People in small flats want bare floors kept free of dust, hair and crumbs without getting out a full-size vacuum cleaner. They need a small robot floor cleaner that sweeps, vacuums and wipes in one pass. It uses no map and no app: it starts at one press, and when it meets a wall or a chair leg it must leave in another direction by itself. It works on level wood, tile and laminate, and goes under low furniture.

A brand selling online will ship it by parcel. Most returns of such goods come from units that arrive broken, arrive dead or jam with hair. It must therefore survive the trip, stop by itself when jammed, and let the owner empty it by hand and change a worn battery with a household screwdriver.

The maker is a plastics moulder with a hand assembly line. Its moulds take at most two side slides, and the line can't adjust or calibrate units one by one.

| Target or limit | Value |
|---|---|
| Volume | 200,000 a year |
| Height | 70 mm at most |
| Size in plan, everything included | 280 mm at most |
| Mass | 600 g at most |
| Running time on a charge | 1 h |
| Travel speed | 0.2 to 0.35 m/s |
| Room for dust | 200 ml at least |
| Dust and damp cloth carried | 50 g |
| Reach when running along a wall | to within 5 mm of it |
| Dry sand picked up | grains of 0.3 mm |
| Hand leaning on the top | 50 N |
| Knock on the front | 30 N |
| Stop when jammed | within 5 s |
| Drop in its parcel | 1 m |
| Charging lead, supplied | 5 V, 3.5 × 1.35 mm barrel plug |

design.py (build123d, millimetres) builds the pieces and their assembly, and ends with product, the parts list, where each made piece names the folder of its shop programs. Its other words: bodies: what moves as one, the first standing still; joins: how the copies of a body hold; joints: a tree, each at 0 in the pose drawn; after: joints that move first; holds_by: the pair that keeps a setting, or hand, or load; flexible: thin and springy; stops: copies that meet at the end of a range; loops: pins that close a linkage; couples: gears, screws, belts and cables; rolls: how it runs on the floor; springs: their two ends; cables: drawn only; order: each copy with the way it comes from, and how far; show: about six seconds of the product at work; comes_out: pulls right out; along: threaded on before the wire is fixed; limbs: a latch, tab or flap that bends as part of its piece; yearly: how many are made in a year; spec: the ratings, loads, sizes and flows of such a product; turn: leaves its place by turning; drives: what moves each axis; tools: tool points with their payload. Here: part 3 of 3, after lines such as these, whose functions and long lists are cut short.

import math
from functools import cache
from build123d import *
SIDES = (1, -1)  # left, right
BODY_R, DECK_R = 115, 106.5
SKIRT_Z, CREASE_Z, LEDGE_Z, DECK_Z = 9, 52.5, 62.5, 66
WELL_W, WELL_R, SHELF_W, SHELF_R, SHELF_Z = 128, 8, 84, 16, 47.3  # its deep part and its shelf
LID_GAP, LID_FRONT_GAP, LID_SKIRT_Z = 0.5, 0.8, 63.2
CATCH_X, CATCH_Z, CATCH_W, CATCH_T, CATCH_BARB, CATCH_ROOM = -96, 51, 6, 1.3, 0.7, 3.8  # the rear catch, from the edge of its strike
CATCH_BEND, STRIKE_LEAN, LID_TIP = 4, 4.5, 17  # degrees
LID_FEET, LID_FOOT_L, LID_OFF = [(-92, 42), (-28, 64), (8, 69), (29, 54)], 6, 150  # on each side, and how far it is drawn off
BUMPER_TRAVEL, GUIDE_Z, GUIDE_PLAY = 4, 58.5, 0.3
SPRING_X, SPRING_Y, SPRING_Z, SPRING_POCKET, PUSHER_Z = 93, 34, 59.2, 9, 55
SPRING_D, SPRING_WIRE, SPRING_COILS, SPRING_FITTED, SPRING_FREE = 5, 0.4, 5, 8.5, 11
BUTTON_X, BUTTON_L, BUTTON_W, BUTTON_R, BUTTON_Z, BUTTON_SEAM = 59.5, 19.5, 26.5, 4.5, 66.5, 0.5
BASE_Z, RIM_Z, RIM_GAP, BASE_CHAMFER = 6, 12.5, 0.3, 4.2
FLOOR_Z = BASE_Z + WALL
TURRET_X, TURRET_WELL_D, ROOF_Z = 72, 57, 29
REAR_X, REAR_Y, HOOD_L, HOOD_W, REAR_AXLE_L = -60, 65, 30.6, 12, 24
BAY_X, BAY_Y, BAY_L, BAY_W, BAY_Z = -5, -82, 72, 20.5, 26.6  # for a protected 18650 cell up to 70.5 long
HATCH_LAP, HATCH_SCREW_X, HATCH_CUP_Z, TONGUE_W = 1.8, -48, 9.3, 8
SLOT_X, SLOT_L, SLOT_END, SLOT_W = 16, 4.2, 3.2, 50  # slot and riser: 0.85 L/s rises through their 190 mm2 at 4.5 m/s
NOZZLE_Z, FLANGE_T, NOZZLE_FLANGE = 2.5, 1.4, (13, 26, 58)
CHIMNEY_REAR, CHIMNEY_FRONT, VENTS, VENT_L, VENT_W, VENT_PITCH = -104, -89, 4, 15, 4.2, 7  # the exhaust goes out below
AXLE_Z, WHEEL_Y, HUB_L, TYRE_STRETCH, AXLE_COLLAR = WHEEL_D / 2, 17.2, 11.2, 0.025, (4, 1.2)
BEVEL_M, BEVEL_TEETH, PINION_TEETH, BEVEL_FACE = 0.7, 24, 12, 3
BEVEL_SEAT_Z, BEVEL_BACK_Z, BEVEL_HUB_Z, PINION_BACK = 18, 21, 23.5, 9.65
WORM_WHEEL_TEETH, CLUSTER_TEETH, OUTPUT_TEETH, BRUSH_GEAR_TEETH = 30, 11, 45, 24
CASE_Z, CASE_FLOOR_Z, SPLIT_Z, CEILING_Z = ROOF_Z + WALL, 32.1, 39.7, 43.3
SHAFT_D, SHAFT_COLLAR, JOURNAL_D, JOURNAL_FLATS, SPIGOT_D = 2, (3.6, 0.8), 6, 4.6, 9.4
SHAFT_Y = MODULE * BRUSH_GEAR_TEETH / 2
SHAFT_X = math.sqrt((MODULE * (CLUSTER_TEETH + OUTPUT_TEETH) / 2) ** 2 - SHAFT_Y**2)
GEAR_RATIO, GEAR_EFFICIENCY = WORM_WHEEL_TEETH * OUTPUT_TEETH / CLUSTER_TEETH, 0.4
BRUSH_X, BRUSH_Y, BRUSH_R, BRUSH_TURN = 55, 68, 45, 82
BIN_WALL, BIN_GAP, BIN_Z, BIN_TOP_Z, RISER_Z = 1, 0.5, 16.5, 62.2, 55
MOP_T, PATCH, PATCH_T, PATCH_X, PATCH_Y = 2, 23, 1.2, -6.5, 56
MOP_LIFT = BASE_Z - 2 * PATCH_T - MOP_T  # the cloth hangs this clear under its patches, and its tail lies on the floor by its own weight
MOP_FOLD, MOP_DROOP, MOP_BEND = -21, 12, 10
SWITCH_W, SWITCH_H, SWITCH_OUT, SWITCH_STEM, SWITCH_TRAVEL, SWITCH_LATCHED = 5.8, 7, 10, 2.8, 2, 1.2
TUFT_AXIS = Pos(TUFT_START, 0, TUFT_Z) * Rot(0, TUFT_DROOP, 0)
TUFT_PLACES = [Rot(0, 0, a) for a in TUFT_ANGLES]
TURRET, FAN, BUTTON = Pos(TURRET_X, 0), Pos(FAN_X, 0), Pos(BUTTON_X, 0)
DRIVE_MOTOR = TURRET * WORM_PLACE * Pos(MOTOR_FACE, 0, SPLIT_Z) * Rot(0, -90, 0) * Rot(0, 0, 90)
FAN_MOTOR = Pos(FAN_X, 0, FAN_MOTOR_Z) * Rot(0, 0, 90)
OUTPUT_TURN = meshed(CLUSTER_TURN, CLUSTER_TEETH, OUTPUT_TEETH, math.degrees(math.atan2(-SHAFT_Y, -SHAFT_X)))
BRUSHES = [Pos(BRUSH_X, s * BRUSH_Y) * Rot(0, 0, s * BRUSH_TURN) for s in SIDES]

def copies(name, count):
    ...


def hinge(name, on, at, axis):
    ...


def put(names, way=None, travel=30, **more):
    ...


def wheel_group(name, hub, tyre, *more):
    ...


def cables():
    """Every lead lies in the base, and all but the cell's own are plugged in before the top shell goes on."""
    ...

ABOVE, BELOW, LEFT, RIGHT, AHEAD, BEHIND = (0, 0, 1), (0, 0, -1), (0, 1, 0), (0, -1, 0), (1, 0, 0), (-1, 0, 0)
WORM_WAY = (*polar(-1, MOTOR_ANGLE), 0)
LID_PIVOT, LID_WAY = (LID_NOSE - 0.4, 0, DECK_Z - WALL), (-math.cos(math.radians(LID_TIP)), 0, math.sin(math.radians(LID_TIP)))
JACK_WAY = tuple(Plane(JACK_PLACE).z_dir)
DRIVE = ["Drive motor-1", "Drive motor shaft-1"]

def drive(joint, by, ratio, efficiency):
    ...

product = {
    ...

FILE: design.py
    "bodies": {
        "body": ["Base-1", "Top shell-1"],
        "turret": ["Turret-1", "Turret cap-1", *copies("Turret screw", 2)],
        "drive axle": ["Drive axle-1", "Bevel pinion-1", *copies("Drive hub", 2), *copies("Tyre", 2)],
        "left rear wheel": ["Free hub-1", "Tyre-3"],
        "right rear wheel": ["Free hub-2", "Tyre-4"],
        "output shaft": ["Output gear-1", "Bevel screw-1"],
        "bevel gear": ["Bevel gear-1"],
        "cluster": ["Gear shaft-1", "Cluster gear-1", "Brush gear-1"],
        "idler": ["Gear shaft-2", "Brush gear-2"],
        "worm": ["Drive motor shaft-1", "Worm-1"],
        "left brush": ["Brush shaft-1", "Brush pulley-1", "Pulley screw-1", "Brush hub-1", *copies("Tuft", 12)[:6]],
        "right brush": ["Brush shaft-2", "Brush pulley-2", "Pulley screw-2", "Brush hub-2", *copies("Tuft", 12)[6:]],
        "fan": ["Fan motor shaft-1", "Impeller-1"],
        "bumper": ["Bumper-1", *copies("Bumper screw", 4)],
        "lid": ["Lid-1"],
        "button": ["Button-1", "Start switch stem-1"],
        "bin": ["Dust bin-1", "Bin cover-1", "Filter-1", "Filter ring-1"],
    },
    "joins": [
        ["Worm-1", "Drive motor shaft-1", "press"],
        ["Impeller-1", "Fan motor shaft-1", "press"],
        ["Cluster gear-1", "Gear shaft-1", "press"],
        *[[f"Brush gear-{k}", f"Gear shaft-{k}", "press"] for k in (1, 2)],
        ["Bevel pinion-1", "Drive axle-1", "press"],
        *[[hub, "Drive axle-1", "press"] for hub in copies("Drive hub", 2)],
        *[[tyre, hub, "press"] for tyre, hub in zip(copies("Tyre", 4), [*copies("Drive hub", 2), *copies("Free hub", 2)])],
        *[[axle, "Base-1", "snap"] for axle in copies("Rear axle", 2)],
        *[[f"Brush hub-{k}", f"Brush shaft-{k}", "snap"] for k in (1, 2)],
        *[[tuft, f"Brush hub-{k // 6 + 1}", "press"] for k, tuft in enumerate(copies("Tuft", 12))],  # each is driven in with a wire staple
        ["Fan seal-1", "Fan cover-1", "glue"],
        ["Cell pad-1", "Lead socket-1", "glue"],
        ["Cell pad-2", "Base-1", "glue"],
        ["Bin cover-1", "Dust bin-1", "snap"],
        ["Filter ring-1", "Dust bin-1", "press"],
        ["Button-1", "Start switch stem-1", "press"],
        *[[part, "Board-1", "solder"] for part in ("Start switch-1", *copies("Header", 2), "Charge header-1", "Cell header-1")],
        *[[patch, "Base-1", "glue"] for patch in copies("Hook patch", 2)],
        *[[patch, "Mop cloth-1", "sew"] for patch in copies("Loop patch", 2)],
    ],
    "joints": [
        hinge("turret", "body", (TURRET_X, 0, BEVEL_HUB_Z + 2), ABOVE),
        hinge("drive axle", "turret", (TURRET_X, 0, AXLE_Z), LEFT),
        hinge("left rear wheel", "body", (REAR_X, REAR_Y, AXLE_Z), LEFT),
        hinge("right rear wheel", "body", (REAR_X, -REAR_Y, AXLE_Z), LEFT),
        hinge("output shaft", "body", (TURRET_X, 0, CASE_Z), ABOVE),
        hinge("bevel gear", "turret", (TURRET_X, 0, BEVEL_BACK_Z + 1), ABOVE),
        hinge("cluster", "body", (TURRET_X + SHAFT_X, SHAFT_Y, SPLIT_Z), ABOVE),
        hinge("idler", "body", (TURRET_X + SHAFT_X, -SHAFT_Y, SPLIT_Z), ABOVE),
        hinge("worm", "body", DRIVE_MOTOR.position, WORM_WAY),
        hinge("left brush", "body", (BRUSH_X, BRUSH_Y, CASE_Z), ABOVE),
        hinge("right brush", "body", (BRUSH_X, -BRUSH_Y, CASE_Z), ABOVE),
        hinge("fan", "body", FAN_MOTOR.position, ABOVE),
        # A pull of 3 to 5 N at the notch cams the catch off its strike; the lid tips on its tabs, and is drawn off to the rear
        {"name": "lid", "type": "turn-slide", "on": "body", "moves": "lid", "at": LID_PIVOT, "axis": LID_WAY, "about": LEFT, "range": {"turn": [0, LID_TIP], "slide": [0, LID_OFF]},
         "comes_out": True, "holds_by": "hand", "after": {"rear catch": CATCH_BEND, "lid.turn": LID_TIP}},
        {"name": "bumper", "type": "slide", "on": "body", "moves": "bumper", "at": [SPRING_X, 0, LEDGE_Z], "axis": BEHIND, "range": [0, BUMPER_TRAVEL]},
        {"name": "button", "type": "slide", "on": "body", "moves": "button", "at": [BUTTON_X, 0, BUTTON_Z], "axis": BELOW, "range": [0, SWITCH_TRAVEL]},
        {"name": "bin", "type": "slide", "on": "body", "moves": "bin", "at": [0, 0, SHELF_Z], "axis": ABOVE, "range": [0, 56], "comes_out": True, "holds_by": "hand", "after": {"lid.turn": LID_TIP, "lid.slide": LID_OFF}},
    ],
    "limbs": [
        {"name": "rear catch", "of": "Lid-1", "box": [[CATCH_X - 1, -CATCH_W, CATCH_Z - 4], [CATCH_X + 2, CATCH_W, LID_SKIRT_Z]], "at": [CATCH_X + 0.8, 0, LID_SKIRT_Z + 0.3], "axis": RIGHT, "range": [0, CATCH_BEND]},
        # The tail rides up over what it meets, so the cloth never carries the robot
        {"name": "mop tail", "of": "Mop cloth-1", "box": [[-BODY_R, -BODY_R, -1], [MOP_FOLD + 1.5, BODY_R, BASE_Z]], "at": [MOP_FOLD + 1.5, 0, MOP_LIFT + MOP_T / 2], "axis": LEFT, "range": [0, 4]},
    ],
    "stops": [
        {"joint": "lid.turn", "at": 0, "between": ["Lid-1", "Top shell-1"]},
        *[{"joint": "bumper", "at": end, "between": ["Bumper-1", "Top shell-1"]} for end in (0, BUMPER_TRAVEL)],
    ],
    "loops": [{"between": ["output shaft", "bevel gear"], "at": list((TURRET * Rot(0, 0, OUTPUT_TURN) * Pos(0, JOURNAL_FLATS / 2, BEVEL_BACK_Z + 1)).position), "axis": ABOVE}],
    "couples": [
        {"follows": "drive axle", "drive": "bevel gear", "ratio": BEVEL_TEETH / PINION_TEETH, "between": ["Bevel pinion-1", "Bevel gear-1"]},
        {"follows": "cluster", "drive": "output shaft", "ratio": -OUTPUT_TEETH / CLUSTER_TEETH, "between": ["Cluster gear-1", "Output gear-1"]},
        {"follows": "worm", "drive": "cluster", "ratio": WORM_WHEEL_TEETH, "between": ["Worm-1", "Cluster gear-1"]},
        {"follows": "idler", "drive": "cluster", "ratio": -1, "between": ["Brush gear-2", "Brush gear-1"]},
        {"follows": "left brush", "drive": "cluster", "between": ["Brush pulley-1", "Brush gear-1"], "belt": "Belt-1"},
        {"follows": "right brush", "drive": "idler", "between": ["Brush pulley-2", "Brush gear-2"], "belt": "Belt-2"},
    ],
    "springs": [{"copy": f"Bumper spring-{k + 1}", "from": ["body", [SPRING_X, s * SPRING_Y, SPRING_Z]], "to": ["bumper", [SPRING_X + SPRING_FITTED, s * SPRING_Y, SPRING_Z]]} for k, s in enumerate(SIDES)],
    # Rails: the cell gives 3.7 V and 1 A (2.8 A at most as the motors start) through two 3 A connectors and a 2 A resettable fuse; the white lead is its thermistor's.
    # The socket gives 5 V and 0.5 A to the board's charger by its red and black pair, a 4-way plug, a 0.75 A resettable fuse, a suppressor and a series diode;
    # its white lead is the contact that a plug opens.
    # The start switch gates one 5.7 A MOSFET, which drives both motors; each takes 0.5 A (1.9 A stalled) through a 0.75 A resettable fuse, a 2-way plug and a red and black pair.
    # A latch on the gate stops both motors until the switch is worked again: after some 2 s over 1.4 A (a stall), under 3.1 V, and when the charger is plugged in.
    "cables": cables(),
    "rolls": {"along": AHEAD, "wheels": [["drive axle", "Tyre-1"], ["drive axle", "Tyre-2"], ["left rear wheel", "Tyre-3"], ["right rear wheel", "Tyre-4"]], "driven_by": "drive axle"},
    "drives": [drive("output shaft", DRIVE, GEAR_RATIO, GEAR_EFFICIENCY), drive("fan", ["Fan motor-1", "Fan motor shaft-1"], 1, 1)],
    "tools": [{"on": "Dust bin-1", "at": [0, 0, BIN_Z + 10], "payload_kg": 0.05}],
    "order": [
        put("Base-1"),
        put(["Nozzle-1", "Scraper blade-1"], ABOVE, 50),
        put("Blade clamp-1", ABOVE, 50),
        put(copies("Clamp screw", 3), ABOVE),
        {"group": "gearbox", "steps": [
            put("Gear case-1"),
            put("Output gear-1", ABOVE),
            {"group": "cluster", "steps": [put("Gear shaft-1"), put("Cluster gear-1", BELOW, 12)]},
            put("@cluster", ABOVE),
            put("Gear shaft-2", ABOVE),
            {"group": "drive motor", "steps": [put(DRIVE), put("Worm-1", WORM_WAY, 10)]},
            put("@drive motor", ABOVE),
            # Worm, teeth, journals and collars get 0.5 g of silicone grease before the cover goes on
            put("Gear cover-1", ABOVE),
            put(copies("Case screw", 2), ABOVE),
            put("Brush gear-1", ABOVE, 12),
            put("Brush gear-2", ABOVE, 12),
        ]},
        put("@gearbox", ABOVE),
        put(copies("Gearbox screw", 3), ABOVE),
        put("Turret-1", BELOW),
        put("Bevel gear-1", BELOW),
        put("Bevel screw-1", BELOW),
        {"group": "axle", "steps": [
            put("Drive axle-1"),
            put("Bevel pinion-1", RIGHT),
            wheel_group("right front", "Drive hub-1", "Tyre-1"),
            put("@right front", RIGHT, 15),
            wheel_group("left front", "Drive hub-2", "Tyre-2"),
            put("@left front", LEFT, 15),
        ]},
        put("@axle", BELOW),
        # The bevel gears, the axles and the brush shafts are greased too; the turret's pads and the belts stay dry
        put("Turret cap-1", BELOW),
        put(copies("Turret screw", 2), BELOW),
        put(copies("Brush shaft", 2), BELOW, 50),
        put(copies("Brush pulley", 2), ABOVE, 12),
        put(copies("Pulley screw", 2), ABOVE),
        put(copies("Belt", 2), in_place="wound"),
        {"group": "fan", "steps": [put("Fan housing-1"), put(["Fan motor-1", "Fan motor shaft-1"], BELOW), put("Impeller-1", ABOVE)]},
        put("@fan", ABOVE, 45),
        put("Fan cover-1", ABOVE),
        put(copies("Fan screw", 4), ABOVE),
        put("Fan seal-1", ABOVE),
        wheel_group("left rear", "Free hub-1", "Tyre-3", put("Rear axle-1", LEFT)),
        put("@left rear", BELOW),
        wheel_group("right rear", "Free hub-2", "Tyre-4", put("Rear axle-2", LEFT)),
        put("@right rear", BELOW),
        put("Charging socket-1", JACK_WAY),
        put("Socket nut-1", [-v for v in JACK_WAY], 16),
        {"group": "board", "steps": [
            put("Board-1"),
            put(["Start switch-1", "Start switch stem-1"], ABOVE),
            put([*copies("Header", 2), "Charge header-1", "Cell header-1"], BELOW),
        ]},
        put("@board", ABOVE),
        put(copies("Board screw", 2), ABOVE),
        put([*copies("Plug", 2), "Charge plug-1", "Cell plug-1"], BEHIND, 7),
        put("Button-1", ABOVE),
        {"group": "top", "steps": [
            put("Top shell-1"),
            put(copies("Bumper spring", 2), ABOVE),  # each is squeezed 2 mm into its pocket, and stays there
            put("Bumper-1", ABOVE, 61),
            put(copies("Bumper screw", 4), BELOW, 56),
        ]},
        put("@top", ABOVE, 61),
        put(copies("Shell screw", 6), BELOW, 50),
        put(["Lead socket-1", "Lead plug-1"], BELOW),
        put("Cell pad-1", BELOW),
        put("Cell pad-2", path=[[5, 0, 0], [0, 0, -30]]),
        put("Cell-1", BELOW),
        put("Battery hatch-1", turn={"at": [BAY_X + BAY_L / 2 + HATCH_LAP, BAY_Y, FLOOR_Z], "axis": RIGHT, "angle": 15}, path=[[-5, 0, -1.4], [0, 0, -20]]),
        put("Hatch screw-1", BELOW),
        {"group": "bin", "steps": [put("Dust bin-1"), put("Filter-1", ABOVE), put("Filter ring-1", ABOVE), put("Bin cover-1", ABOVE)]},
        put("@bin", ABOVE, 56),
        put("Lid-1", turn={"at": LID_PIVOT, "axis": LEFT, "angle": LID_TIP}, path=[[10 * v for v in LID_WAY], [0, 0, 20]]),
        *[step for k in (0, 1) for step in (
            {"group": f"brush {k + 1}", "steps": [put(f"Brush hub-{k + 1}"), *[put(f"Tuft-{6 * k + n + 1}", Plane(BRUSHES[k] * tuft * TUFT_AXIS).x_dir, 8) for n, tuft in enumerate(TUFT_PLACES)]]},
            put(f"@brush {k + 1}", BELOW),
        )],
        # The loop patches are sewn on the cloth beforehand, and come off with it
        *[put([f"Hook patch-{k}", f"Loop patch-{k}"], BELOW) for k in (1, 2)],
        put("Mop cloth-1", BELOW),
    ],
    "show": [
        {"move": {"button": SWITCH_TRAVEL}, "seconds": 0.2},
        {"move": {"button": SWITCH_LATCHED}, "seconds": 0.1},
        {"move": {"output shaft": 360, "turret": 0, "fan": 3600}, "seconds": 1.3, "steady": True},
        {"move": {"bumper": BUMPER_TRAVEL, "output shaft": 380, "turret": 10, "fan": 4000}, "seconds": 0.2, "steady": True},
        {"move": {"bumper": 0, "output shaft": 730, "turret": 360, "fan": 7200}, "seconds": 1.2, "steady": True},
        {"move": {"output shaft": 990, "turret": 360, "fan": 9720}, "seconds": 1, "steady": True},
        {"move": {"button": SWITCH_TRAVEL}, "seconds": 0.2},
        {"move": {"button": 0, "rear catch": CATCH_BEND}, "seconds": 0.2},
        {"move": {"lid.turn": LID_TIP}, "seconds": 0.4},
        {"move": {"lid.slide": LID_OFF, "rear catch": 0}, "seconds": 0.7},
        {"move": {"bin": 56}, "seconds": 0.7},
    ],
    "spec": {
        "size": [236, 230, 67],
        "grams": 550,
        "volts": 3.7,
        "watts": 3.7,
        "run_hours": 1,
        "flows": [{"of": "air", "in": [SLOT_X + SLOT_L / 2, 0, NOZZLE_Z + 2], "out": [(CHIMNEY_REAR + CHIMNEY_FRONT) / 2, VENT_PITCH / 2, FLOOR_Z + 2]}],
        "loads": [{"on": "Bumper-1", "newtons": 30, "way": BEHIND}, {"on": "Lid-1", "newtons": 50, "way": BELOW}],  # a knock, and a leaning hand
    },
}
